Laboratories mix water, buffers and culture media in batches and draw them off over several days. They need a clear, rigid, round carboy with a spigot near its base. One person fills it at the top and stands it at the edge of a bench or shelf, where it drains by gravity into beakers or tubing. Users must see the contents, read how much has been drawn, throttle the flow with one hand and leave it set. The lid must let air in during dispensing without coming off. Wetted parts must come apart by hand for washing. No metal or adhesive may touch the liquid. Pressure and vacuum service are excluded.

The maker is a laboratory plasticware firm. It has injection, blow and rotational moulding, thermoforming, machining, welding and bonding, and outside suppliers of rubber goods, extrusions, castings, stampings, springs and fasteners.

| Need | Target or limit |
|---|---|
| Volume | 20,000 a year |
| Capacity below the neck | at least 10 L |
| Diameter; height above the bench | at most 280 mm; 440 mm |
| Front to back, spigot handle in any position | at most 360 mm |
| Empty mass | at most 1.3 kg |
| Flow when full, lid loosened | at least 3 L/min from the bare outlet, 1 L/min from the small-tubing outlet |
| Handle effort | at most 10 N |
| Misuse of the handle | 50 N sideways at its end of travel, or downwards |
| Hand tightening | lid 6.5 N m, spigot joint 2 N m |
| Leakage, full and shut | none in 24 h |
| Scales | litres and US quarts drawn, within 5% |
| Heat | liquids to 100 °C; wetted parts to 121 °C steam for 20 min, empty and apart |
| Cleaning | neutral detergent, ethanol, bleach |
| Neck, for existing lids | 83B: bore 66 mm, thread 89 × 6.35 mm, one start |
| Vessel outlet, for existing fittings | male 1-1/8-12 thread |
| Tubing bores | 1/4, 5/16 and 5/8 in |

**Design reasoning**

**A vessel that stands at an edge**

Ten litres of water and about a kilogram of vessel weigh some 109 N. The head over the outlet is only about 0.19 m, or 2 kPa. Strength against the liquid is therefore easy. The hard parts are flow at that small head, seals that survive steam, and a spigot that doesn't stick out too far.

I first settle the proportions. At the 280 mm limit with a 2.8 mm wall, 10 L stands only 169 mm deep, which costs head and crowds the scale to 17 mm per litre. A slim body of 212 mm needs about 300 mm of depth, so its weight sits high on a small foot. At 253 mm the same liquid stands about 208 mm deep, and a litre takes 20.8 mm. I take 253 mm, with a height of 394 mm over the lid.

The wall must be clear and survive 121 °C. PETG and acrylic soften below that, and polypropylene is only translucent. Polycarbonate does both jobs. The skin is about 0.30 m², so 2.8 mm weighs 0.30 × 2.8 × 1.2 = 1.0 kg. A 4 mm wall would weigh 1.4 kg and break the limit by itself.

At 20,000 a year I extrusion-blow the body in a mould of two halves. That asks for one even wall and large radii, so heel and shoulder both have 44 mm. A domed base would lock in the mould, so I arch it along the mould's pull instead, and a channel 1.5 mm deep keeps the pinch seam off the bench. The neck thread is blown. The mouth is bored to 66 mm and its rim faced, because the trimmed edge is too rough to seal on.

**Bringing the spigot inside the outline**

A separate fitting through a hole in the wall would need a second seal and a nut inside. I mould the threaded boss into the body instead. The mould pinches it solid round a side pin, and it is then faced and drilled to 18.5 mm, which leaves 5 mm of wall, thread included.

On the plain round wall, boss, nut and barrel would carry the swinging lever to 375 mm front to back. I therefore set the boss in a flat recess 78 mm from the vessel's axis. The nut's front then lies about level with the body's outline, and the overall depth is 126.5 + 152 + 48 = 326.5 mm. The boss axis is 32 mm above the base. Its radius of 14.3 mm, a 7 mm root fillet and the recess's 8 mm lower edge take up 29.3 mm of that, so it can hardly go lower.

The barrel must hang upright wherever the thread tightens, so the nut turns freely on the inlet. A horseshoe ring between the nut's shoulder and the inlet's collar carries the pull. At 2 N m that is about 2/(0.2 × 0.0286) = 350 N. On some 90 mm² of ring it gives 3.9 MPa, which polypropylene takes. A flat silicone ring between collar and boss makes the seal; the thread doesn't.

**A valve that stays where it is put**

A spring-closed tap won't hold a setting and brings in metal. A bare tapered plug holds its setting, but must be kept pressed into its seat, and plastic under steady load relaxes. I choose a quarter-turn plug with a soft seal.

Two rings alone would not shut it, because liquid would creep round the 0.15 mm gap between them to the plug's port. So the seal is a cage: two rings joined by two bars, which frame the inlet when shut. Its cord is 2 mm high in 1.7 mm of room, a squeeze of 15%.

The seat is straight except for half a degree of draft. On the 1-in-6 taper of the guide above, the seal would push the plug upwards over nine times as hard. Two barbed tongues in the plug's wall hold it down. They are 7 mm wide and 2.25 mm thick, and bend 0.55 mm on the way in. The strain is 1.5 × 2.25 × 0.55/11.2² = 1.5%. A firm pull frees the plug for washing.

The port is 8 mm. At 0.19 m of head the water runs at 1.93 m/s, and 50 mm² × 1.93 × 0.6 gives 3.5 L/min. A 7 mm port would give 2.7.

The lever reaches 48 mm. I estimate 7 N at the fingers to start it and 5 N to keep it moving, between 2.5 and 8.5 N as friction varies. If 50 N forces it against a stop, the lug sees 50 × 44/14.2 = 155 N on about 11 mm², or 14 MPa. Pressed down with 50 N, the T-section sees about 21 MPa beside the head. Polypropylene yields near 30.

**Lid and tubing**

The lid is polypropylene with a TPE gasket 3 mm thick, squeezed 0.5 mm on the rim while the skirt is still 4 mm above the neck's ledge. Half a turn back lifts it 3.2 mm, and air enters along the thread.

The spout itself takes 5/8 in tubing. For the two small sizes, a stepped nozzle wedges in its 1-in-10 socket. I make that adapter in polypropylene, like the spout. HDPE is softer and would bed in better, but it must stay out of the steam. Its 4.2 mm bore, at 0.24 m of head, passes 13.9 mm² × 2.17 m/s × 0.7, or about 1.3 L/min.

**Making and joining**

The volume pays for a tool for every piece. Lid, nut, housing, plug, button, split ring, adapter and gasket are injection moulded, with unscrewing cores for the two inner threads. The seal cage is compression moulded in silicone round a plain core, so its flash stays at the cord's foot. The inlet seal is die-cut from silicone strip. The plug is cored from both ends against sink, and a button welded on by ultrasound closes its head without glue. A rubber supplier makes the two silicone pieces to drawing; nothing is a catalogue part.

Assembly runs as follows:

1. Machine the body, wash out the chips and leak-test it.
2. Stretch the gasket over the lid's hub and snap its edge behind the bead.
3. Lay the split ring behind the inlet's collar, push the nut over it until it springs out, and stretch the inlet seal on.
4. Weld the button to the plug, fit the seal cage and press the plug into the housing.
5. Push in the adapter, screw the spigot on while holding it upright, then screw on the lid.

**Against the brief**

- **Volume:** met in the choice of processes; 20,000 a year is some 80 sets a working day, within reach of one tool for each piece.
- **Capacity:** met, about 12.2 L up to the neck's ledge, of which the neck itself holds only about 0.4 L.
- **Size:** met, at 253 mm diameter, 394 mm above the bench and 326.5 mm front to back.
- **Empty mass:** met, about 1.1 kg.
- **Flow:** to be tested; I work out 3.5 and 1.3 L/min.
- **Handle effort, and holding a setting:** to be tested.
- **Misuse of the handle:** strength met by calculation at room temperature, with 21 MPa in the lever against a yield near 30. Hot polypropylene yields far lower, so how warm the lever gets with liquids near 100 °C has to be worked out, and its root deepened if need be. Pressed down at mid-travel, the lever also tips the spigot at the boss's face with 50 × 0.096 = 4.8 N m; at either end of its travel it twists the barrel about the inlet with 50 × 0.031 = 1.6 N m. Against the tipping the clamp alone gives only 350 × 0.0115 = 4.0 N m, so the nose must bear in the boss's bore and the inlet's rings in the nut, and their play of 0.3 mm or more may have to shrink. Whether the clamped joint holds and stays tight is to be tested. Standing firm is missed: pressed down at mid-travel, 50 × 0.126 = 6.3 N m about the front of the base tips the carboy when it holds less than about 8 L. It needs a holder, clamped to the bench, that keeps the base from lifting or turning. What it grips has to be worked out, since the smooth heel has no edge to hold down; this has to be tested with 50 N on the lever of an empty carboy.
- **Hand tightening:** met at the split ring with 3.9 MPa, against the same yield near 30; how far ring and nut relax under hot liquids is to be tested. The lid at 6.5 N m pulls about 365 N, or 1 MPa on the rim. The threads are to be tested.
- **Leakage:** to be tested.
- **Scales:** drawn down to the port. On the front alone they would end at five litres and five quarts drawn, so from the sixth mark both run on beside the recess, to 8 L and 9 quarts. The marks have no figures or units in the model yet; the mould must add them. The recess cuts the section from 481 to 414 cm², and a litre takes 24.1 mm there instead of 20.8. Their accuracy is to be tested; a wall 0.5 mm off changes a litre by only 0.8%.
- **Heat:** met by the choice of materials, which all suit 121 °C, but how many cycles the polycarbonate lasts is to be tested. How well the adapter wedges in a spout of its own material, and grips with liquids near 100 °C, is to be tested.
- **Cleaning, and no metal or adhesive:** met by the choice of materials, but for one doubt: ethanol can crack polycarbonate under stress. The machined body has to be tested with it while clamped, and annealed if it crazes. Pulling the plug out takes an estimated 75 N, to be tested.
- **Neck, outlet and tubing:** met in size. Tubing of 5/16 in grips only the last 4 mm or so of the nozzle, so its hold is to be tested.

Some weak spots remain. About 0.8 L lies below the port and comes out only by tilting. With the lid tight, the flow gulps and stops. The nozzle hangs 16.5 mm below the base, so the carboy must stand at an edge. It has no handles, and a full one needs one hand at the neck and one under the base. It needs two handles. How they are held has to be worked out, since the neck narrows upwards and a plain collar would slip off; their hold has to be tested with a full carboy, and only 0.2 kg of the mass limit is left for them. With 5 × 0.196 = 1.0 N m about the vessel's axis, the lever can turn it on the bench when it is less than about half full. Throttling with one hand is missed there, and the user must steady the vessel until the bench holder does. The adapter pulls out at an estimated 26 N, so a tugged tube can take it along.

The model that follows has neither the holder nor the handles yet. Both must be added before release; without them a carboy can fall on someone's feet.

design.py (build123d, millimetres) builds the pieces and their assembly, and ends with product, the parts list, where each made piece names the folder of its shop programs. Its other words: bodies: what moves as one, the first standing still; joins: how the copies of a body hold; joints: a tree, each at 0 in the pose drawn; holds_by: the pair that keeps a setting, or hand, or load; stops: copies that meet at the end of a range; followers: pushed along until they touch; order: each copy with the way it comes from, and how far; show: about six seconds of the product at work; comes_out: pulls right out; edge: stands at a table's edge; limbs: a latch, tab or flap that bends as part of its piece; yearly: how many are made in a year; spec: the ratings, loads, sizes and flows of such a product; turn: leaves its place by turning; fills: oil, gas, sand, potting or vacuum in a vessel, not drawn.

FILE: design.py
"""Round polycarbonate carboy, 10 L, with a quarter-turn spigot."""

from functools import cache
from math import pi, radians, sin, sqrt, tan

from build123d import *


DRAFT = 1  # degrees
PLAY = 0.3  # between mouldings that turn in each other
UPRIGHT = (Align.CENTER, Align.CENTER, Align.MIN)

# Body, from the middle of its base
BODY_D, HEIGHT, HEEL_R = 253, 394, 44
WALL = 2.8
ARCH_W, ARCH_HIGH = 110, 2.5  # the base is pushed up as an arch along the mould's pull, not as a dome
SEAM_W, SEAM_HIGH = 26, 1.5  # a channel across the base keeps the pinch seam off the bench
SHOULDER_Z, SHOULDER_SLOPE, SHOULDER_R = 257, 15, 44
NECK_FOOT_D, NECK_TOP_D, NECK_R = 115, 112, 18
LEDGE_Z, LEDGE_R = 320, 6
NECK_THREAD, NECK_PITCH, NECK_TURNS, MOUTH_D = 89, 6.35, 3, 66  # 83B neck: bore, and a buttress thread that the blown wall follows
MOUTH_STOCK, MOUTH_DEEP, RIM_BREAK = 0.3, 30, 0.4  # the mouth is bored, and its rim faced and chamfered
LIP_D = MOUTH_D + 2 * (WALL - MOUTH_STOCK)
BAND_R, BAND_HIGH = 13, 4
FLAT_Y, FLAT_TOP, RECESS_SLOPE, RECESS_R = -78, 58, 27, 8
BOSS_Z, BOSS_ROOT_R = 32, 7
BOSS_THREAD, BOSS_PITCH = 28.6, 2.12  # 1-1/8-12 UNF
BOSS_END, BOSS_END_R, BOSS_HOLE, BOSS_FACING = -100, 3, 18.5, 1  # facing takes the pinch seam off the seal's seat
BOSS_SOLID = 16  # for this length the boss is pinched solid round a side pin
ZERO_Z = 213  # the scales count down from the full mark, 2.5 gallons
TICKS, TICK_W, TICK_DEEP, TICK_FROM, TICK_SHORT, TICK_LONG = 6, 1.2, 0.4, 5, 18, 35
LITRE = 1e6 / (pi * (BODY_D / 2 - WALL) ** 2)  # mm of level
QUART = 0.946 * LITRE
LOW_QUARTS, LOW_LITRES = (94.9, 75.1, 53.2, 30.3), (88.2, 66.7, 42.8)  # levels from the sixth mark on, for the section that recess and heel leave
LOW_FROM = -72  # these ticks start behind the recess's rounded edge

# Cap, from its lower edge
CAP_H, CROWN_D, DISH_D, DISH_DEEP = 64, 88, 81, 1
SKIRT_D, SKIRT_H, RIM_D, RIM_H = 94.5, 45, 100, 4
RIBS, RIB_W, RIB_ANGLE = 24, 4.5, 5
PEG_PAIRS, PEG_CIRCLE, PEG_SPREAD, PEG_ANGLE, PEG_D, PEG_H = 6, 76, 14.5, 42, 3.5, 6
CAP_WALL, CAP_LEAD = 3, 6  # wall, and the plain mouth below the thread
HUB_D, HUB_H, HUB_WALL, CROWN_BEAD = 61, 5, 1.6, 1  # the gasket is stretched on a hub under the roof, and its edge snaps behind a bead
GASKET_D, GASKET_T, GASKET_R, GASKET_SQUEEZE, GASKET_STRETCH = 81.8, 3, 0.5, 0.5, 1.2  # a steam grade of 50 Shore A
CAP_Z = HEIGHT - PEG_H - CAP_H
ROOF = CAP_H - DISH_DEEP - CAP_WALL
CROWN_BORE = CROWN_D - 2 * CAP_WALL
MOUTH_Z = CAP_Z + ROOF - GASKET_T + GASKET_SQUEEZE
THREAD_Z = CAP_Z + CAP_LEAD
THREAD_TOP = THREAD_Z + NECK_TURNS * NECK_PITCH

# Spigot housing, from the point where the inlet's axis meets the barrel's
SPIGOT_Y = -152
BARREL_D, BARREL_TOP, BARREL_FOOT, BARREL_CHAMFER, TAPER = 30, 28, -10, 3, 1 / 6
GUIDE_D, GUIDE_FOOT = 23.5, 12  # the plug's guide starts at the rim and has the barrel's taper
SEAT_D, SEAT_TOP, SEAT_FOOT, THROAT_Z = 19, 9, -9.2, -12.2  # the seat is straight but for its draft, so the seal doesn't lift the plug
CATCH_Z, CATCH_DEEP = 15.5, 0.65  # a groove in the guide takes the plug's barbs; it is cut, not stripped off the core
SPOUT_D, SPOUT_BEAD_D, SPOUT_END = 16.5, 17.5, -25.5  # for tubing of 5/8 in bore
SPOUT_BORE, SPOUT_TAPER = 13.4, 0.1  # the adapter wedges in this 1 in 10 socket
INLET_D, COLLAR_D = 15.6, 22.9
PORT_D, INLET_BORE, NOSE, COLLAR_T = 8, 12, 12, 3
EASE_W, EASE_DEEP = 1.2, 0.25  # a ramp round the port sinks its edge, and eases the plug's seal over it
NOSE_D = BOSS_HOLE - PLAY
STOP_X, STOP_Y, STOP_W, STOP_UNDER, STOP_HIGH = 16.5, 7.5, 6, 4, 3
SEAL_D, SEAL_T, SEAL_SQUEEZE, SEAL_STRETCH = 24, 2.5, 0.5, 0.6  # 70 Shore A
SEAL_Y = BOSS_END - SPIGOT_Y - SEAL_T + SEAL_SQUEEZE

# Plug, from the same point, with its lever along +x
SWING, SHUT = 90, 225  # degrees: the lever's travel, and its bearing when shut
HEAD_D, HEAD_TOP = 23.8, 37.5
LEVER_REACH, LEVER_ROOT_W, LEVER_TIP_W, LEVER_T, LEVER_BLEND = 48, 16, 6, 3, 12
WEB_FROM, WEB_DEEP, WEB_ROOT_T, WEB_TIP_T = 17, 11, 5, 2.5  # for strength the web runs on to the head without a notch
LUG_REACH, LUG_W, LUG_GAP = 16.5, 5, 0.5
PLUG_FOOT, PLUG_BORE, PLUG_WALL = -10.3, 12, 2.4
WINDOW_X, WINDOW_Y, WINDOW_H = -0.5, 2.4, 8.6  # the plug's port, a notch beside the rear bar of its seal
TONGUE_W, TONGUE_ROOT, TONGUE_TIP, TONGUE_GAP = 7, 27, 12.8, 1.3  # two tongues in its wall hold the plug down
BARB, BARB_ANGLE = 0.55, 25  # their barbs, and the slope on which a firm pull frees them
CORD_W, CORD_H, CORD_SQUEEZE, RING_Z = 1.8, 2, 0.3, 7  # the plug's seal, of D section and 50 Shore A
GLAND, GLAND_W = CORD_H - CORD_SQUEEZE, 2.4  # its grooves
BUTTON_T, BUTTON_DOME = 1.2, 0.6
BUTTON_SKIRT, BUTTON_WALL, BUTTON_SHEAR = 3, 1.3, 0.25  # the skirt is moulded so much over the head's bore: a shear joint for ultrasonic welding
PLUG_FLOOR = TONGUE_TIP - TONGUE_GAP
HEAD_BORE = HEAD_D - 2 * PLUG_WALL
LEVER_Z = HEAD_TOP - LEVER_T

# Coupling nut, from its front face
NUT_Y, NUT_L, NUT_D, HEX_AF, HEX_L = -126, 37, 34.5, 28.6, 15
SLIT_W, SLIT_L, SLIT_ANGLE = 1.5, 9, 35
NUT_BORE, NUT_LEAD = COLLAR_D + PLAY, 1
SPLIT_D, SPLIT_BORE, SPLIT_T, SPLIT_GAP = 26.2, 19.2, 3, INLET_D + PLAY  # a split ring lies between the nut's shoulder and the inlet's collar
SPLIT_Y = SEAL_Y - COLLAR_T - SPLIT_T
NUT_SHOULDER = SPIGOT_Y + SPLIT_Y - NUT_Y
NUT_THREAD_Z = NUT_SHOULDER + SPLIT_T + 2

# Tubing adapter, from the top of its wings
WING_SPAN, WING_TIP_D, WING_HUB_D, WING_T, WING_ANGLE, WING_GAP = 25, 6, 16, 2.5, 39, 2
NOZZLE_L, NOZZLE_TIP_D, NOZZLE_ROOT_D, STEP_D, STEP_L = 21, 6.2, 7.6, 8.8, 7  # for tubing of 1/4 and 5/16 in bore
NOZZLE_BORE, SHANK_L, SHANK_WALL, SHANK_GRIP = 4.2, 10, 1.4, 0.05  # the gap under the spout lets the taper take up the mouldings' scatter
ADAPTER_Z = SPOUT_END - WING_GAP

# The nozzle is the lowest point: it hangs this far below the base, over the edge of the bench.
BASE_Z = NOZZLE_L - ADAPTER_Z - BOSS_Z
BODY = Location((0, 0, BASE_Z))
CAP = BODY * Location((0, 0, CAP_Z))
SPIGOT = BODY * Location((0, SPIGOT_Y, BOSS_Z))
PLUG = SPIGOT * Rot(Z=SHUT)
INLET = SPIGOT * Rot(X=-90)
NUT = BODY * Location((0, NUT_Y, BOSS_Z), (-90, 0, -SLIT_ANGLE))
ADAPTER = SPIGOT * Location((0, 0, ADAPTER_Z), WING_ANGLE)


def lean(length, angle=DRAFT):
    return length * tan(radians(angle))


def arc_radius(wide, high):
    return (wide**2 / 4 + high**2) / (2 * high)


def guide(z):
    """Radius of the plug's guide at height z."""
    return (GUIDE_D - (BARREL_TOP - z) * TAPER) / 2


def seat(z):
    """Radius of the plug's seat at height z."""
    return SEAT_D / 2 + lean(z, DRAFT / 2)


def spout(z):
    """Radius of the spout's bore at height z."""
    return (SPOUT_BORE - (z - SPOUT_END) * SPOUT_TAPER) / 2


@cache
def vessel():
    """The outside of the body with its neck still closed, and the room inside it."""
    r, lip_r, top = BODY_D / 2, LIP_D / 2, MOUTH_Z + 2 * WALL
    neck_z = SHOULDER_Z + lean(r - NECK_FOOT_D / 2, SHOULDER_SLOPE)
    corners = [  # radius, height, fillet
        (r, 0, HEEL_R),
        (r, SHOULDER_Z, SHOULDER_R),
        (NECK_FOOT_D / 2, neck_z, NECK_R),
        (NECK_TOP_D / 2, LEDGE_Z, LEDGE_R),
        (NECK_THREAD / 2, LEDGE_Z, WALL),
        (NECK_THREAD / 2, THREAD_TOP - 2, 1.5 * WALL),  # the thread runs out in this cone, which ends inside its root
        (lip_r, THREAD_TOP + 6, 2 * WALL),
    ]
    with BuildPart() as outside:
        with BuildSketch(Plane.XZ) as half:
            Polygon((0, 0), *[corner[:2] for corner in corners], (lip_r, top), (0, top), align=None)
            for x, z, radius in corners:
                fillet(half.vertices().sort_by_distance((x, z, 0))[0], radius)
        revolve()
        # recess for the spigot
        with BuildSketch(Plane.YZ) as recess:
            Polygon((FLAT_Y, FLAT_TOP), (FLAT_Y - r, FLAT_TOP + lean(r, RECESS_SLOPE)), (FLAT_Y - r, -1), (FLAT_Y, -1), align=None)
            fillet(recess.vertices().sort_by_distance((FLAT_Y, FLAT_TOP, 0))[0], 2 * RECESS_R)
        extrude(amount=BODY_D, both=True, mode=Mode.SUBTRACT)
        fillet(outside.faces().sort_by_distance((0, FLAT_Y, BOSS_Z))[0].edges().sort_by(Axis.Z)[0], RECESS_R)
        # threaded boss
        with BuildSketch(Plane.XZ.offset(-FLAT_Y)):
            with Locations((0, BOSS_Z)):
                Circle(BOSS_THREAD / 2)
        extrude(amount=FLAT_Y - BOSS_END + BOSS_FACING)
        end, root = outside.edges(Select.LAST).filter_by(GeomType.CIRCLE).sort_by(Axis.Y)
        fillet(root, BOSS_ROOT_R)
        fillet(end, BOSS_END_R)
    with BuildPart() as room:
        offset(outside.part, -WALL, kind=Kind.INTERSECTION)
        with Locations(Plane((0, BOSS_END + BOSS_SOLID, BOSS_Z), z_dir=(0, -1, 0))):
            Cylinder(BOSS_THREAD / 2, BOSS_SOLID, align=UPRIGHT, mode=Mode.SUBTRACT)

    # a raised band runs down the neck and sinks into the shoulder; the base is arched, and channelled along its seam
    sunk = BAND_R - BAND_HIGH
    with BuildLine(Plane.YZ) as path:
        FilletPolyline(
            (sunk - NECK_TOP_D / 2, LEDGE_Z - 1),
            (sunk - NECK_FOOT_D / 2, neck_z - lean(sunk, 45 - SHOULDER_SLOPE / 2)),
            (BAND_R + 1 - r, SHOULDER_Z - 6),
            (BAND_R + 1 - r, ZERO_Z),
            radius=[NECK_R + sunk, SHOULDER_R - BAND_R],
        )
    start = Plane(path.line @ 0, z_dir=path.line % 0)
    solids = []
    for solid, inset in ((outside.part, 0), (room.part, WALL)):
        with BuildPart() as banded:
            with BuildSketch(start):
                Circle(BAND_R - inset)
            sweep(path=path.line)
            split(bisect_by=start.offset(inset + 0.1))
            fillet(banded.faces().sort_by(Axis.Z)[-1].edges(), LEDGE_R - inset)
            add(solid)
            for wide, high, rotation in ((ARCH_W, ARCH_HIGH, (0, 90, 0)), (SEAM_W, SEAM_HIGH, (90, 0, 0))):
                with Locations((0, 0, high - arc_radius(wide, high))):
                    Cylinder(arc_radius(wide, high) + inset, BODY_D, rotation=rotation, mode=Mode.SUBTRACT)
        solids.append(banded.part)
    return solids


def make_ticks():
    """What the mould sinks into the wall: quarts on the left, litres on the right."""
    floor_r = BODY_D / 2 - TICK_DEEP
    with BuildPart() as ticks:
        for side, step, unit in ((-1, QUART, 4), (1, LITRE, 5)):
            for k in range(TICKS):
                reach = TICK_SHORT if k % unit else TICK_LONG
                with BuildSketch(Plane.XY.offset(ZERO_Z - k * step)):
                    with Locations((side * (TICK_FROM + TICK_LONG), -sqrt(floor_r**2 - reach**2))):
                        Rectangle(2 * TICK_LONG, TICK_LONG, align=(Align.CENTER, Align.MAX))  # runs out along the mould's pull
                    Circle(floor_r, mode=Mode.SUBTRACT)
                extrude(amount=TICK_W / 2, both=True)
        # from the sixth mark on, both scales stand beside the recess
        for side, levels, unit in ((-1, LOW_QUARTS, 4), (1, LOW_LITRES, 5)):
            for k, z in enumerate(levels, TICKS):
                length = (TICK_SHORT if k % unit else TICK_LONG) - TICK_FROM
                wall_r = BODY_D / 2 - HEEL_R + sqrt(HEEL_R**2 - max(0, HEEL_R - z) ** 2)  # the lowest ticks lie in the heel
                with BuildSketch(Plane.XY.offset(z)):
                    with Locations((side * BODY_D / 2, LOW_FROM)):
                        Rectangle(2 * TICK_LONG, length, align=(Align.CENTER, Align.MIN))
                    Circle(wall_r - TICK_DEEP, mode=Mode.SUBTRACT)
                extrude(amount=TICK_W / 2, both=True)
    return ticks.part


def make_body():
    outside, room = vessel()
    with BuildPart() as body:
        add(outside)
        add([room, make_ticks()], mode=Mode.SUBTRACT)
        split(bisect_by=Plane.XY.offset(MOUTH_Z), keep=Keep.BOTTOM)
        with Locations((0, 0, MOUTH_Z)):
            Hole(MOUTH_D / 2, MOUTH_DEEP)
        chamfer(body.edges().group_by(Axis.Z)[-1], RIM_BREAK)
        with Locations(Plane((0, BOSS_END - BOSS_FACING, BOSS_Z), z_dir=(0, -1, 0))):
            CounterBoreHole(BOSS_HOLE / 2, BOSS_THREAD / 2, BOSS_FACING, BOSS_SOLID + WALL)
    return body.part


def make_cap():
    bore, step, crown_lean = NECK_THREAD / 2, SKIRT_H - CAP_WALL, lean(CAP_H - SKIRT_H) / 2
    hub = HUB_D / 2
    with BuildPart() as rib:
        Cone(RIB_W / 2, RIB_W / 2 - lean(SKIRT_H - RIM_H, DRAFT / 2), SKIRT_H - RIM_H - 1, align=UPRIGHT)
        fillet(rib.edges().sort_by(Axis.Z)[-1], 1.2)
    with BuildPart() as cap:
        with BuildSketch(Plane.XZ) as half:
            Polygon(
                (bore + 0.8, 0),
                (RIM_D / 2, 0),
                (RIM_D / 2 - lean(RIM_H), RIM_H),
                (SKIRT_D / 2 + lean(SKIRT_H - RIM_H, DRAFT / 2), RIM_H),
                (SKIRT_D / 2, SKIRT_H - 0.5),
                (CROWN_D / 2 + crown_lean, SKIRT_H),
                (CROWN_D / 2 - crown_lean, CAP_H),
                (DISH_D / 2 + DISH_DEEP, CAP_H),
                (DISH_D / 2, CAP_H - DISH_DEEP),
                (0, CAP_H - DISH_DEEP),
                (0, ROOF),
                (hub - HUB_WALL, ROOF),
                (hub - HUB_WALL + lean(HUB_H), ROOF - HUB_H),
                (hub - 0.5, ROOF - HUB_H),
                (hub, ROOF - GASKET_T),
                (hub, ROOF),
                (CROWN_BORE / 2, ROOF),
                (CROWN_BORE / 2, ROOF - GASKET_T + 0.2),
                (CROWN_BORE / 2 - CROWN_BEAD, ROOF - GASKET_T - 0.4),
                (CROWN_BORE / 2 - CROWN_BEAD, ROOF - GASKET_T - 0.8),
                (CROWN_BORE / 2, ROOF - GASKET_T - 3),
                (CROWN_BORE / 2 + 0.5, step + 1),
                (bore, step - 0.5),
                (bore, CAP_LEAD),
                (bore + 0.5, CAP_LEAD - 0.5),
                align=None,
            )
            for x, z, radius in ((CROWN_D / 2, CAP_H, 1.5), (CROWN_D / 2, SKIRT_H, 0.8), (bore, step, 1.5), (CROWN_BORE / 2, ROOF, GASKET_R)):
                fillet(half.vertices().sort_by_distance((x, z, 0))[0], radius)
        revolve()
        # grip ribs
        with Locations((0, 0, RIM_H)), PolarLocations((RIM_D - RIB_W) / 2 - 0.3, RIBS, RIB_ANGLE):
            add(rib.part)
        # pairs of pegs on the crown
        for side in (-1, 1):
            with Locations((0, 0, CAP_H - DISH_DEEP)), PolarLocations(PEG_CIRCLE / 2, PEG_PAIRS, PEG_ANGLE + side * PEG_SPREAD / 2):
                Cone(PEG_D / 2, PEG_D / 2 - lean(PEG_H, 3 * DRAFT), PEG_H + DISH_DEEP, align=UPRIGHT)
        fillet(cap.edges().group_by(Axis.Z)[-1], 1)
    return cap.part


def make_cap_gasket():
    with BuildPart() as gasket:
        with BuildSketch():
            Circle(GASKET_D / 2)
            Circle((HUB_D - GASKET_STRETCH) / 2, mode=Mode.SUBTRACT)
        extrude(amount=GASKET_T)
        fillet(gasket.edges().filter_by(GeomType.CIRCLE).group_by(SortBy.RADIUS)[-1], GASKET_R)
    return gasket.part


def make_housing_bores():
    """Guide and seat, spout, and inlet."""
    throat = spout(THROAT_Z), THROAT_Z
    with BuildPart() as seat_bore:
        with BuildSketch(Plane.XZ):
            straight = [(seat(z), z) for z in (SEAT_FOOT, SEAT_TOP)]
            taper = [(guide(z), z) for z in (GUIDE_FOOT, BARREL_TOP - 0.5)]
            Polygon((0, THROAT_Z), throat, *straight, *taper, (GUIDE_D / 2 + 0.4, BARREL_TOP), (0, BARREL_TOP), align=None)
        revolve()
        # the ramp round the port is the rim of a shallow, barrel-shaped dish
        reach = PORT_D / 2 + EASE_W
        deep = EASE_DEEP / (1 - (PORT_D / 2 / reach) ** 2)
        floor = SEAT_D / 2 + deep
        across = arc_radius(2 * reach, floor - sqrt((SEAT_D / 2) ** 2 - reach**2))
        with BuildSketch(Plane.YZ):
            with Locations((floor - arc_radius(2 * reach, deep), 0)):
                Circle(arc_radius(2 * reach, deep))
            with Locations((floor - across, 0)):
                Rectangle(SEAT_D, 2 * RING_Z, align=(Align.MIN, Align.CENTER), mode=Mode.INTERSECT)
        revolve(axis=Axis((0, floor - across, 0), (0, 0, 1)))
    with BuildPart() as spout_bore:
        with BuildSketch(Plane.XZ):
            mouth = (SPOUT_BORE / 2 + 0.3, SPOUT_END), (spout(SPOUT_END + 0.5), SPOUT_END + 0.5)
            Polygon((0, SPOUT_END), *mouth, throat, (0, THROAT_Z), align=None)
        revolve()
    with BuildPart() as inlet_bore:
        with Locations(Plane.ZX.offset(SEAT_D / 4)):
            Cone(PORT_D / 2 - 0.15, INLET_BORE / 2, SEAL_Y + NOSE - SEAT_D / 4, align=UPRIGHT)
    return [seat_bore.part, spout_bore.part, inlet_bore.part]


def make_housing_blank():
    """As it is moulded."""
    foot_r = (BARREL_D - (BARREL_TOP - BARREL_FOOT) * TAPER) / 2
    spout_r, tube_r, ring_r = SPOUT_D / 2, INLET_D / 2, COLLAR_D / 2
    front, slope, nose_r = NUT_Y - SPIGOT_Y, lean(ring_r - tube_r, DRAFT / 2), NOSE_D / 2
    with BuildPart() as housing:
        # barrel and beaded spout
        with BuildSketch(Plane.XZ) as half:
            Polygon(
                (0, SPOUT_END),
                (spout_r - 0.5, SPOUT_END),
                (SPOUT_BEAD_D / 2, SPOUT_END + 2.5),
                (spout_r, SPOUT_END + 5),
                (spout_r, BARREL_FOOT - BARREL_CHAMFER),
                (foot_r, BARREL_FOOT),
                (BARREL_D / 2, BARREL_TOP),
                (0, BARREL_TOP),
                align=None,
            )
            fillet(half.vertices().sort_by(Axis.X)[-1], 0.8)
            fillet(half.vertices().sort_by_distance((SPOUT_BEAD_D / 2, SPOUT_END + 2.5, 0))[0], 4)
        revolve()
        # inlet: two rings guide the nut; the split ring lies between the second and the collar; then the nose
        with BuildSketch():
            nose = (nose_r, SEAL_Y), (nose_r - 0.05, SEAL_Y + NOSE - 1.5), (nose_r - 0.7, SEAL_Y + NOSE)
            Polygon((0, 0), (tube_r, 0), (tube_r, SEAL_Y), *nose, (0, SEAL_Y + NOSE), align=None)
            for y in (front, SPLIT_Y - PLAY / 2 - COLLAR_T):
                Polygon((tube_r, y - slope), (ring_r, y), (ring_r, y + COLLAR_T), (tube_r, y + COLLAR_T + slope), align=None)
            Polygon((tube_r, SEAL_Y - COLLAR_T - slope), (ring_r, SEAL_Y - COLLAR_T), (ring_r, SEAL_Y), (tube_r, SEAL_Y), align=None)
        revolve(axis=Axis.Y)
        fillet([e for e in housing.edges().filter_by(GeomType.BSPLINE) if e.center().Y > 0], 1.2)
        # two stops, cut back to the ends of the lug's swing
        with BuildSketch(Plane.YZ):
            with Locations((STOP_Y, BARREL_TOP + (STOP_HIGH - STOP_UNDER) / 2)):
                RectangleRounded(STOP_W, STOP_HIGH + STOP_UNDER, 1)
        extrude(amount=STOP_X, both=True, taper=DRAFT / 2)
        with BuildSketch(Plane.XY.offset(BARREL_TOP)):
            Circle(HEAD_D / 2 + PLAY)
            with Locations((0, -LUG_W / 2 / sin(radians(SWING / 2)))):
                Rectangle(BARREL_D, BARREL_D, rotation=SHUT - 180, align=Align.MIN)
        extrude(amount=2 * STOP_HIGH, mode=Mode.SUBTRACT)
        add(make_housing_bores(), mode=Mode.SUBTRACT)
    return housing.part


def make_housing():
    with BuildPart() as housing:
        add(make_housing_blank())
        with Locations((0, 0, GUIDE_FOOT)):
            Cylinder(guide(CATCH_Z) + CATCH_DEEP, CATCH_Z - GUIDE_FOOT, align=UPRIGHT, mode=Mode.SUBTRACT)
    return housing.part


def cage(section):
    """Two rings joined by two bars, under the lever and under the lug. The section starts inside the grooves' floor, and is cut back to it."""
    floor = [(seat(z) - GLAND, z) for z in (-SEAT_TOP, SEAT_TOP)]
    with BuildPart() as cords:
        with BuildSketch(Plane.XZ):
            with Locations(*[(seat(z) - GLAND, z) for z in (-RING_Z, RING_Z)]):
                add(section)
        revolve()
        with BuildSketch(*[Rot(Z=bearing) * Location((seat(0) - GLAND, 0, 0), (0, DRAFT / 2, 0)) for bearing in (0, 180)]):
            add(section)
        extrude(amount=RING_Z - 0.2, both=True)
        with BuildSketch(Plane.XZ):
            Polygon((0, -SEAT_TOP), *floor, (0, SEAT_TOP), align=None)
        revolve(mode=Mode.SUBTRACT)
    return cords.part


def make_plug_cores():
    """The bore for the liquid, and the hollow under the head, which drains by the tongues' slots."""
    depth = PLUG_FLOOR - PLUG_WALL - PLUG_FOOT
    with BuildPart() as bore:
        with Locations((0, 0, PLUG_FOOT)):
            Cone(PLUG_BORE / 2, PLUG_BORE / 2 - lean(depth), depth, align=UPRIGHT)
        fillet(bore.edges().sort_by(Axis.Z)[-1], 1.5)
    with BuildPart() as hollow:
        with BuildSketch(Plane.XZ):
            wall = [(guide(z) - PLUG_WALL, z) for z in (PLUG_FLOOR, BARREL_TOP)]
            socket = [(HEAD_BORE / 2, z) for z in (HEAD_TOP - BUTTON_SKIRT, HEAD_TOP)]
            Polygon((0, PLUG_FLOOR), *wall, *socket, (0, HEAD_TOP), align=None)
        revolve()
    return [bore.part, hollow.part]


def make_tongue_slots():
    """A U-shaped slot through both walls of the plug."""
    with BuildPart() as slots:
        with BuildSketch(Plane.YZ):
            with Locations((0, (PLUG_FLOOR + TONGUE_ROOT) / 2)), GridLocations(TONGUE_W + TONGUE_GAP, 0, 2, 1):
                SlotOverall(TONGUE_ROOT - PLUG_FLOOR, TONGUE_GAP, rotation=90)
            with Locations((0, PLUG_FLOOR)):
                Rectangle(TONGUE_W + TONGUE_GAP, TONGUE_GAP, align=(Align.CENTER, Align.MIN))
        extrude(amount=BARREL_D, both=True)
    return slots.part


def make_lever():
    """Along +x: a flange that blends into the head, over a web that clears the barrel, and behind them the lug that meets the stops."""
    lug_z, web_end = BARREL_TOP + LUG_GAP, LEVER_REACH - 0.2
    with BuildPart() as lever:
        with BuildSketch(Plane.XY.offset(lug_z)):
            Rectangle(LUG_REACH, LUG_W, align=(Align.MAX, Align.CENTER))
        extrude(amount=LEVER_Z - lug_z, taper=DRAFT)
        chamfer(lever.edges().group_by(Axis.Z)[-1].sort_by(Axis.X)[0], 3)
        with BuildSketch(Plane.XY.offset(LEVER_Z)):
            Polygon((-1, -WEB_ROOT_T / 2), (web_end, -WEB_TIP_T / 2), (web_end, WEB_TIP_T / 2), (-1, WEB_ROOT_T / 2), align=None)
        extrude(amount=-WEB_DEEP, taper=DRAFT)
        with BuildSketch(Plane.XZ) as relief:
            Polygon((-2, 0), (WEB_FROM + lean(lug_z), 0), (WEB_FROM, lug_z), (-2, lug_z), align=None)
            fillet(relief.vertices().sort_by_distance((WEB_FROM, lug_z, 0))[0], 1.5)
        extrude(amount=WEB_ROOT_T, both=True, mode=Mode.SUBTRACT)
        fillet(lever.edges().group_by(Axis.Z)[0].filter_by(Axis.Y), 2)
        with BuildSketch(Plane.XY.offset(LEVER_Z)) as plan:
            Polygon((0, -LEVER_ROOT_W / 2), (LEVER_REACH, -LEVER_TIP_W / 2), (LEVER_REACH, LEVER_TIP_W / 2), (0, LEVER_ROOT_W / 2), align=None)
            fillet(plan.vertices().group_by(Axis.X)[-1], 1.5)
            Circle(HEAD_D / 2)
            fillet(plan.vertices().filter_by_position(Axis.X, 0, HEAD_D / 2), LEVER_BLEND)
        extrude(amount=LEVER_T, taper=DRAFT)
    return lever.part


def make_plug():
    gap = PLAY / 2
    with BuildSketch() as groove:
        Rectangle(2 * CORD_H, GLAND_W)
    with BuildPart() as plug:
        # barbs, as wide as the tongues
        with BuildSketch(Plane.XZ):
            crest_r, crest_z = guide(CATCH_Z) + BARB, CATCH_Z - 0.1 - lean(BARB, BARB_ANGLE)
            barb = (guide(TONGUE_TIP) - gap, TONGUE_TIP), (crest_r, crest_z - 0.5), (crest_r, crest_z)
            Polygon((SEAT_D / 2, TONGUE_TIP), *barb, (crest_r - 1, crest_z + lean(1, BARB_ANGLE)), align=None)
        revolve()
        Box(BARREL_D, TONGUE_W + TONGUE_GAP, BARREL_TOP, align=UPRIGHT, mode=Mode.INTERSECT)
        # foot, spool, taper and head
        with BuildSketch(Plane.XZ):
            spool = (seat(PLUG_FOOT) - 1.5, PLUG_FOOT), *[(seat(z) - gap, z) for z in (SEAT_FOOT + 0.1, SEAT_TOP)]
            taper = [(guide(z) - gap, z) for z in (GUIDE_FOOT, BARREL_TOP)]
            Polygon((0, PLUG_FOOT), *spool, *taper, (HEAD_D / 2, LEVER_Z), (0, LEVER_Z), align=None)
        revolve()
        # the port
        with BuildSketch(Plane.YZ.offset(WINDOW_X)):
            with Locations((WINDOW_Y, 0)):
                RectangleRounded(SEAT_D, WINDOW_H, 1, align=(Align.MIN, Align.CENTER))
        extrude(amount=-SEAT_D, mode=Mode.SUBTRACT)
        add(make_lever())
        add([cage(groove.sketch), *make_plug_cores(), make_tongue_slots()], mode=Mode.SUBTRACT)
    return plug.part


def make_plug_seal():
    """Shut, the bars part the inlet from the port; the rings seal stem and foot, and their drag keeps the lever set."""
    with BuildSketch() as cord:
        SlotOverall(2 * CORD_H, CORD_W)
    return cage(cord.sketch)


def make_button(shear=0):
    """Closes the head of the plug; as welded, unless the shear joint's stock is given."""
    skirt_r = HEAD_BORE / 2
    with BuildPart() as button:
        with BuildSketch(Plane.XZ) as half:
            with BuildLine():
                side = Polyline(
                    (0, BUTTON_T + BUTTON_DOME),
                    (0, BUTTON_DOME / 2),
                    (skirt_r - BUTTON_WALL - lean(BUTTON_SKIRT), 0),
                    (skirt_r - BUTTON_WALL, -BUTTON_SKIRT),
                    (skirt_r - 0.3, -BUTTON_SKIRT),
                    (skirt_r, 0.5 - BUTTON_SKIRT),
                    (skirt_r, -BUTTON_SKIRT / 2),
                    (skirt_r + shear / 2, 0.1 - BUTTON_SKIRT / 2),
                    (skirt_r + shear / 2, 0),
                    (HEAD_D / 2, 0),
                    (HEAD_D / 2, BUTTON_T),
                )
                TangentArc(side @ 0, side @ 1, tangent=(1, 0))
            make_face()
            fillet(half.vertices().sort_by_distance((HEAD_D / 2, BUTTON_T, 0))[0], 0.8)
        revolve()
    return button.part


def make_nut_room():
    """Behind the shoulder: room for the split ring, then the thread."""
    with BuildPart() as room:
        with BuildSketch(Plane.XZ) as half:
            ring = (SPLIT_D / 2, NUT_SHOULDER), (SPLIT_D / 2 + lean(SPLIT_T), NUT_SHOULDER + SPLIT_T)
            threaded = (BOSS_THREAD / 2, NUT_THREAD_Z), (BOSS_THREAD / 2, NUT_L - NUT_LEAD), (BOSS_THREAD / 2 + 0.6, NUT_L)
            Polygon((0, NUT_SHOULDER), *ring, *threaded, (0, NUT_L), align=None)
            fillet(half.vertices().sort_by_distance((*threaded[0], 0))[0], 1)
        revolve()
    return room.part


def make_nut():
    with BuildPart() as nut:
        with Locations((0, 0, HEX_L)):
            Cone(NUT_D / 2 - lean(NUT_L - HEX_L), NUT_D / 2, NUT_L - HEX_L, align=UPRIGHT)
        fillet(nut.edges().sort_by(Axis.Z)[0], 0.6)
        with BuildSketch(Plane.XY.offset(HEX_L)) as hexagon:
            RegularPolygon(HEX_AF / 2, 6, major_radius=False)
            fillet(hexagon.vertices(), 2)
        extrude(amount=-HEX_L, taper=DRAFT)
        # the bore's lead-in closes the split ring, which springs out again behind the shoulder
        with BuildSketch(Plane.XZ):
            mouth_r = NUT_BORE / 2 + lean(NUT_SHOULDER, DRAFT / 2)
            Polygon((0, 0), (mouth_r + 0.4, 0), (mouth_r, 0.7), (NUT_BORE / 2, NUT_SHOULDER), (0, NUT_SHOULDER), align=None)
        revolve(mode=Mode.SUBTRACT)
        add(make_nut_room(), mode=Mode.SUBTRACT)
        # two slits drain it
        with BuildSketch(Plane.YZ) as slit:
            Trapezoid(SLIT_W, SLIT_L, 90 - DRAFT, align=(Align.CENTER, Align.MIN))
            fillet(slit.vertices().group_by(Axis.Y)[-1], 0.55)
        extrude(amount=NUT_D / 2, both=True, mode=Mode.SUBTRACT)
    return nut.part


def make_split_ring():
    with BuildPart() as ring:
        with BuildSketch(Plane.XZ):
            ramp = (SPLIT_D / 2, SPLIT_T / 3), (NUT_BORE / 2, SPLIT_T)
            Polygon((SPLIT_BORE / 2, 0), (SPLIT_D / 2, 0), *ramp, (SPLIT_BORE / 2, SPLIT_T), align=None)
        revolve()
        Box(SPLIT_GAP, SPLIT_D, SPLIT_T, align=(Align.CENTER, Align.MIN, Align.MIN), mode=Mode.SUBTRACT)
    return ring.part


def make_inlet_seal():
    with BuildPart() as seal:
        with BuildSketch():
            Circle(SEAL_D / 2)
            Circle((NOSE_D - SEAL_STRETCH) / 2, mode=Mode.SUBTRACT)
        extrude(amount=SEAL_T)
    return seal.part


def make_adapter_bore():
    top = WING_GAP + SHANK_L
    mouth_r = spout(ADAPTER_Z + top) - SHANK_WALL
    with BuildPart() as bore:
        with BuildSketch(Plane.XZ):
            nozzle = (NOZZLE_BORE / 2, -NOZZLE_L), (STEP_D / 2 - SHANK_WALL, -WING_T)
            Polygon((0, -NOZZLE_L), *nozzle, (mouth_r - lean(top), 1), (mouth_r, top), (0, top), align=None)
        revolve()
    return bore.part


def make_adapter():
    top = WING_GAP + SHANK_L
    root_r, end_r = (spout(ADAPTER_Z + z) + SHANK_GRIP / 2 for z in (0, top - 1))
    with BuildPart() as adapter:
        # two wings for the fingers
        with BuildSketch():
            Circle(WING_HUB_D / 2)
            with GridLocations(WING_SPAN - WING_TIP_D, 0, 2, 1):
                Circle(WING_TIP_D / 2)
            make_hull()
        extrude(amount=-WING_T)
        # stepped nozzle and tapered shank
        with BuildSketch(Plane.XZ):
            nozzle = (NOZZLE_TIP_D / 2, -NOZZLE_L), (NOZZLE_ROOT_D / 2, -STEP_L), (STEP_D / 2, 1 - STEP_L), (STEP_D / 2 + 0.3, -WING_T)
            Polygon((0, -NOZZLE_L), *nozzle, (root_r, 0), (end_r, top - 1), (end_r - 0.5, top), (0, top), align=None)
        revolve()
        add(make_adapter_bore(), mode=Mode.SUBTRACT)
    return adapter.part


if __name__ == "__main__":
    assembly = Compound(
        children=[
            BODY * make_body(),  # Body-1
            CAP * make_cap(),  # Cap-1
            CAP * Location((0, 0, ROOF - GASKET_T)) * make_cap_gasket(),  # Cap gasket-1
            SPIGOT * make_housing(),  # Spigot housing-1
            PLUG * make_plug(),  # Plug-1
            PLUG * Location((0, 0, HEAD_TOP)) * make_button(),  # Plug button-1
            PLUG * make_plug_seal(),  # Plug seal-1
            NUT * make_nut(),  # Coupling nut-1
            INLET * Location((0, 0, SPLIT_Y)) * make_split_ring(),  # Split ring-1
            INLET * Location((0, 0, SEAL_Y)) * make_inlet_seal(),  # Inlet seal-1
            ADAPTER * make_adapter(),  # Tubing adapter-1
        ]
    )


def at(place, x=0, y=0, z=0):
    return [round(v, 2) for v in (place * Location((x, y, z))).position]


def thread(male, d, pitch, start, end):
    return {"male": male, "d": d, "pitch": pitch, "from": start, "to": end}


def act(name, grip, curve, source="worked"):
    """A move of one joint, from the first value of its curve to the last."""
    return {"act": name, **grip, "from": curve[0][0], "to": curve[-1][0], "curve": curve, "source": source}


# The blown wall follows the neck's thread. Both threads are drawn plain at the major diameter, without the flank play through which a loosened cap vents
BODY_THREADS = [
    thread(True, NECK_THREAD, NECK_PITCH, [0, 0, THREAD_Z - NECK_PITCH / 2], [0, 0, THREAD_TOP]),
    thread(True, BOSS_THREAD, BOSS_PITCH, [0, BOSS_END, BOSS_Z], [0, FLAT_Y - BOSS_ROOT_R, BOSS_Z]),
]
CAP_THREADS = [thread(False, NECK_THREAD, NECK_PITCH, [0, 0, CAP_LEAD], [0, 0, SKIRT_H - 2 * CAP_WALL])]
NUT_THREADS = [thread(False, BOSS_THREAD, BOSS_PITCH, [0, 0, NUT_THREAD_Z], [0, 0, NUT_L - NUT_LEAD])]

UP, DOWN, OUT, IN = [0, 0, 1], [0, 0, -1], [0, -1, 0], [0, 1, 0]
NUT_TURNS, PLUG_OUT = 5, BARREL_TOP - PLUG_FOOT
CAP_OFF, NUT_OFF, VENT = 360 * NECK_TURNS, 360 * NUT_TURNS, 180
GASKET_FREE, SEAL_FREE = round(360 * GASKET_SQUEEZE / NECK_PITCH), round(360 * SEAL_SQUEEZE / BOSS_PITCH)
SHANK_FREE = round(SHANK_GRIP / SPOUT_TAPER, 1)
ON_CAP = {"joint": "cap", "grip": "Cap-1", "at": at(CAP * Rot(Z=RIB_ANGLE), RIM_D / 2 - 1, 0, SKIRT_H / 2), "hold": "Body-1", "by": [["Cap gasket-1", "Body-1"], ["Cap-1", "Body-1"]]}
ON_NUT = {"joint": "nut", "grip": "Coupling nut-1", "at": at(NUT, 0, HEX_AF / 2, HEX_L / 2), "hold": "Body-1", "by": [["Inlet seal-1", "Body-1"], ["Coupling nut-1", "Body-1"]]}
ON_LEVER = {"joint": "lever.turn", "grip": "Plug-1", "at": at(PLUG, LEVER_REACH - 4, 0, LEVER_Z - WEB_DEEP / 2), "hold": "Body-1", "by": [["Plug seal-1", "Spigot housing-1"]]}
ON_ADAPTER = {"joint": "adapter", "grip": "Tubing adapter-1", "at": at(ADAPTER, WING_SPAN / 2 - 1, 0, -WING_T / 2), "hold": "Spigot housing-1", "by": [["Tubing adapter-1", "Spigot housing-1"]]}
ON_HEAD = {"joint": "lever.slide", "grip": "Plug-1", "at": at(PLUG, 0, HEAD_D / 2, LEVER_Z - 1), "hold": "Spigot housing-1", "by": [["Plug-1", "Spigot housing-1"], *ON_LEVER["by"]]}
TONGUES, TONGUE_BEND = {"front tongue": 1, "rear tongue": -1}, 3.2
USUAL, CLOSURE = "usual values, not measured", "the usual 4.5 to 6.5 N m of an 83B closure, opening at half of closing; not measured"
BLUE = "#0a62cc plastic"

product = {
    "name": "Round polycarbonate carboy with spigot, 10 L",
    "yearly": 20000,
    "pieces": {
        "Body": {"folder": "body", "material": "PC", "finish": "clear", "threads": BODY_THREADS},
        "Cap": {"folder": "cap", "material": "PP", "finish": "white plastic", "threads": CAP_THREADS},
        "Cap gasket": {"folder": "cap_gasket", "material": "TPE", "finish": "white rubber"},
        "Spigot housing": {"folder": "housing", "material": "PP", "finish": BLUE},
        "Plug": {"folder": "plug", "material": "PP", "finish": BLUE},
        "Plug button": {"folder": "button", "material": "PP", "finish": BLUE},
        "Plug seal": {"folder": "plug_seal", "material": "silicone", "finish": "white rubber"},
        "Coupling nut": {"folder": "nut", "material": "PP", "finish": "white plastic", "threads": NUT_THREADS},
        "Split ring": {"folder": "split_ring", "material": "PP", "finish": "white plastic"},
        "Inlet seal": {"folder": "inlet_seal", "material": "silicone", "finish": "white rubber"},
        "Tubing adapter": {"folder": "adapter", "material": "PP", "finish": "#dcdcd8 plastic"},
    },
    "bodies": {
        "vessel": ["Body-1"],
        "cap": ["Cap-1", "Cap gasket-1"],
        "nut": ["Coupling nut-1", "Split ring-1"],
        "spigot": ["Spigot housing-1", "Inlet seal-1"],
        "plug": ["Plug-1", "Plug button-1", "Plug seal-1"],
        "adapter": ["Tubing adapter-1"],
    },
    "joins": [
        ["Cap gasket-1", "Cap-1", "snap"],
        ["Inlet seal-1", "Spigot housing-1", "press"],  # stretched on, it grips by its own pull
        ["Plug button-1", "Plug-1", "weld"],
        ["Split ring-1", "Coupling nut-1", "snap"],
    ],
    "joints": [
        {"name": "cap", "type": "screw", "on": "vessel", "moves": "cap", "at": at(CAP), "axis": UP, "pitch": NECK_PITCH, "range": [0, CAP_OFF], "comes_out": True, "holds_by": ["Cap gasket-1", "Body-1"]},
        {"name": "nut", "type": "screw", "on": "vessel", "moves": "nut", "at": at(NUT), "axis": OUT, "pitch": BOSS_PITCH, "range": [0, NUT_OFF], "comes_out": True, "holds_by": ["Inlet seal-1", "Body-1"]},
        # the spigot doesn't turn with the nut: a hand keeps it upright until seal and split ring clamp it
        {"name": "swivel", "type": "hinge", "on": "nut", "moves": "spigot", "at": at(NUT), "axis": OUT, "holds_by": ["Inlet seal-1", "Body-1"]},
        {"name": "lever", "type": "turn-slide", "on": "spigot", "moves": "plug", "at": at(SPIGOT), "axis": UP, "range": {"turn": [0, SWING], "slide": [0, PLUG_OUT]}, "comes_out": True, "holds_by": ["Plug seal-1", "Spigot housing-1"]},
        # a taper: it wedges at any angle, and higher or lower as the mouldings scatter
        {"name": "adapter", "type": "slide", "on": "spigot", "moves": "adapter", "at": at(ADAPTER), "axis": DOWN, "range": [0, SHANK_L], "comes_out": True, "holds_by": ["Tubing adapter-1", "Spigot housing-1"]},
    ],
    "limbs": [
        {
            "name": name,
            "of": "Plug-1",
            "box": [[min(0, side * HEAD_D / 2), -(TONGUE_W + TONGUE_GAP) / 2, TONGUE_TIP - TONGUE_GAP / 2], [max(0, side * HEAD_D / 2), (TONGUE_W + TONGUE_GAP) / 2, TONGUE_ROOT - TONGUE_GAP / 2]],
            "at": at(PLUG, side * (HEAD_D - PLUG_WALL) / 2, 0, TONGUE_ROOT - TONGUE_GAP / 2),
            "axis": at(Rot(Z=SHUT), y=side),
            "range": [0, TONGUE_BEND],
        }
        for name, side in TONGUES.items()
    ],
    "followers": [{"joint": name, "between": [name, "Spigot housing-1"], "toward": -1} for name in TONGUES],
    "stops": [{"joint": "lever.turn", "at": end, "between": ["Plug-1", "Spigot housing-1"]} for end in (0, SWING)],
    # gasket and seals are stretched on their way, and nut and cap are screwed home
    "order": [
        {"put": ["Body-1"]},
        {"group": "plug", "steps": [{"put": ["Plug-1"]}, {"put": ["Plug button-1"], "from": UP, "travel": 10}, {"put": ["Plug seal-1"], "from": DOWN, "travel": 30}]},
        {
            "group": "spigot",
            "steps": [
                {"put": ["Spigot housing-1"]},
                {"put": ["Split ring-1"], "from": UP, "travel": SPLIT_D},
                {"put": ["Coupling nut-1"], "from": IN, "travel": 40},
                {"put": ["Inlet seal-1"], "from": IN, "travel": 20},
                {"put": ["@plug"], "from": UP, "travel": 50},
                {"put": ["Tubing adapter-1"], "from": DOWN, "travel": 20},
            ],
        },
        {"put": ["@spigot"], "from": OUT, "travel": 45},
        {"group": "cap", "steps": [{"put": ["Cap-1"]}, {"put": ["Cap gasket-1"], "from": DOWN, "travel": CAP_H}]},
        {"put": ["@cap"], "from": UP, "travel": CAP_H},
    ],
    "show": [
        {"move": {"cap": VENT}, "seconds": 1.5},
        {"move": {"lever.turn": SWING}, "seconds": 1.5},
        {"move": {"lever.turn": 0}, "seconds": 1.5},
        {"move": {"cap": 0}, "seconds": 1.5},
    ],
    "edge": [0, -1, BODY_D / 2],  # the bench top lies at BASE_Z, not at 0: the body stands on its base, the nozzle hangs free
    "fills": [{"in": "Body-1", "of": "water", "litres": 10}],
    "spec": {
        "size": [BODY_D, None, HEIGHT + BASE_Z],
        "grams": 11100,  # filled; 1100 empty
        "mates": [["Body-1", "1-1/8-12"]],
        "wetted": ["Body-1", "Cap-1", "Cap gasket-1", "Spigot housing-1", "Plug-1", "Plug seal-1", "Inlet seal-1", "Tubing adapter-1"],
        "meets": ["water", "ethanol", "bleach", "autoclave"],  # autoclaved empty and in pieces
        "range_c": [-20, 121],  # 121 only in that steam cycle; liquids to 100
        "flows": [{"of": "water", "bar": 0.02, "in": at(BODY, 0, FLAT_Y, BOSS_Z), "out": at(ADAPTER, z=1 - NOZZLE_L), "open": {"lever.turn": SWING}, "shut": {"lever.turn": 0}, "bore": 4}],
        "loads": [
            {"joint": "lever.turn", "newtons": 50},  # forced against a stop
            {"on": "Plug-1", "newtons": 50, "way": DOWN, "at": ON_LEVER["at"]},
            {"joint": "cap", "newton_metres": 6.5},
            {"joint": "nut", "newton_metres": 2},
        ],
        "acts": [
            act("screw the spigot on", ON_NUT, [[NUT_OFF, 20], [SEAL_FREE, 40], [0, 1200]], USUAL),
            act("screw cap open", ON_CAP, [[0, 2800], [GASKET_FREE, 100], [CAP_OFF, 50]], CLOSURE),
            act("screw cap close", ON_CAP, [[CAP_OFF, 50], [GASKET_FREE, 100], [0, 5000]], CLOSURE),
            {"act": "lift", "mate": "bench", "grip": "Body-1", "at": at(BODY, NECK_TOP_D / 2, 0, LEDGE_Z - 15), "by": ["weight"], "curve": [[0, 0], [2, 109], [100, 109]], "source": "worked"},
            act("push the adapter in", ON_ADAPTER, [[SHANK_L, 0], [SHANK_FREE, 0], [0, 47]]),
            {"act": "hose on barb", "mate": "tubing of 1/4 in bore", "grip": "Tubing adapter-1", "at": at(ADAPTER, z=-NOZZLE_L), "hold": "Spigot housing-1", "by": ["stretch of the tubing"], "curve": [[0, 0], [2, 2], [14, 25]], "source": USUAL},
            act("loosen the cap to vent", ON_CAP, [[0, 2800], [GASKET_FREE, 100], [VENT, 50]], CLOSURE),
            act("open the spigot", ON_LEVER, [[0, 7], [5, 5], [SWING, 5]]),
            act("shut the spigot", ON_LEVER, [[SWING, 7], [SWING - 5, 5], [0, 5]]),
            act("pull the adapter out", ON_ADAPTER, [[0, 26], [SHANK_FREE, 0], [SHANK_L, 0]]),
            act("unscrew the spigot", ON_NUT, [[0, 800], [SEAL_FREE, 40], [NUT_OFF, 20]], USUAL),
            act("pull the plug out to wash it", ON_HEAD, [[0, 20], [0.4, 75], [1, 25], [5, 12], [2 * RING_Z + 3, 6], [BARREL_TOP - RING_Z, 0.1], [PLUG_OUT, 0.1]]),
        ],
    },
}
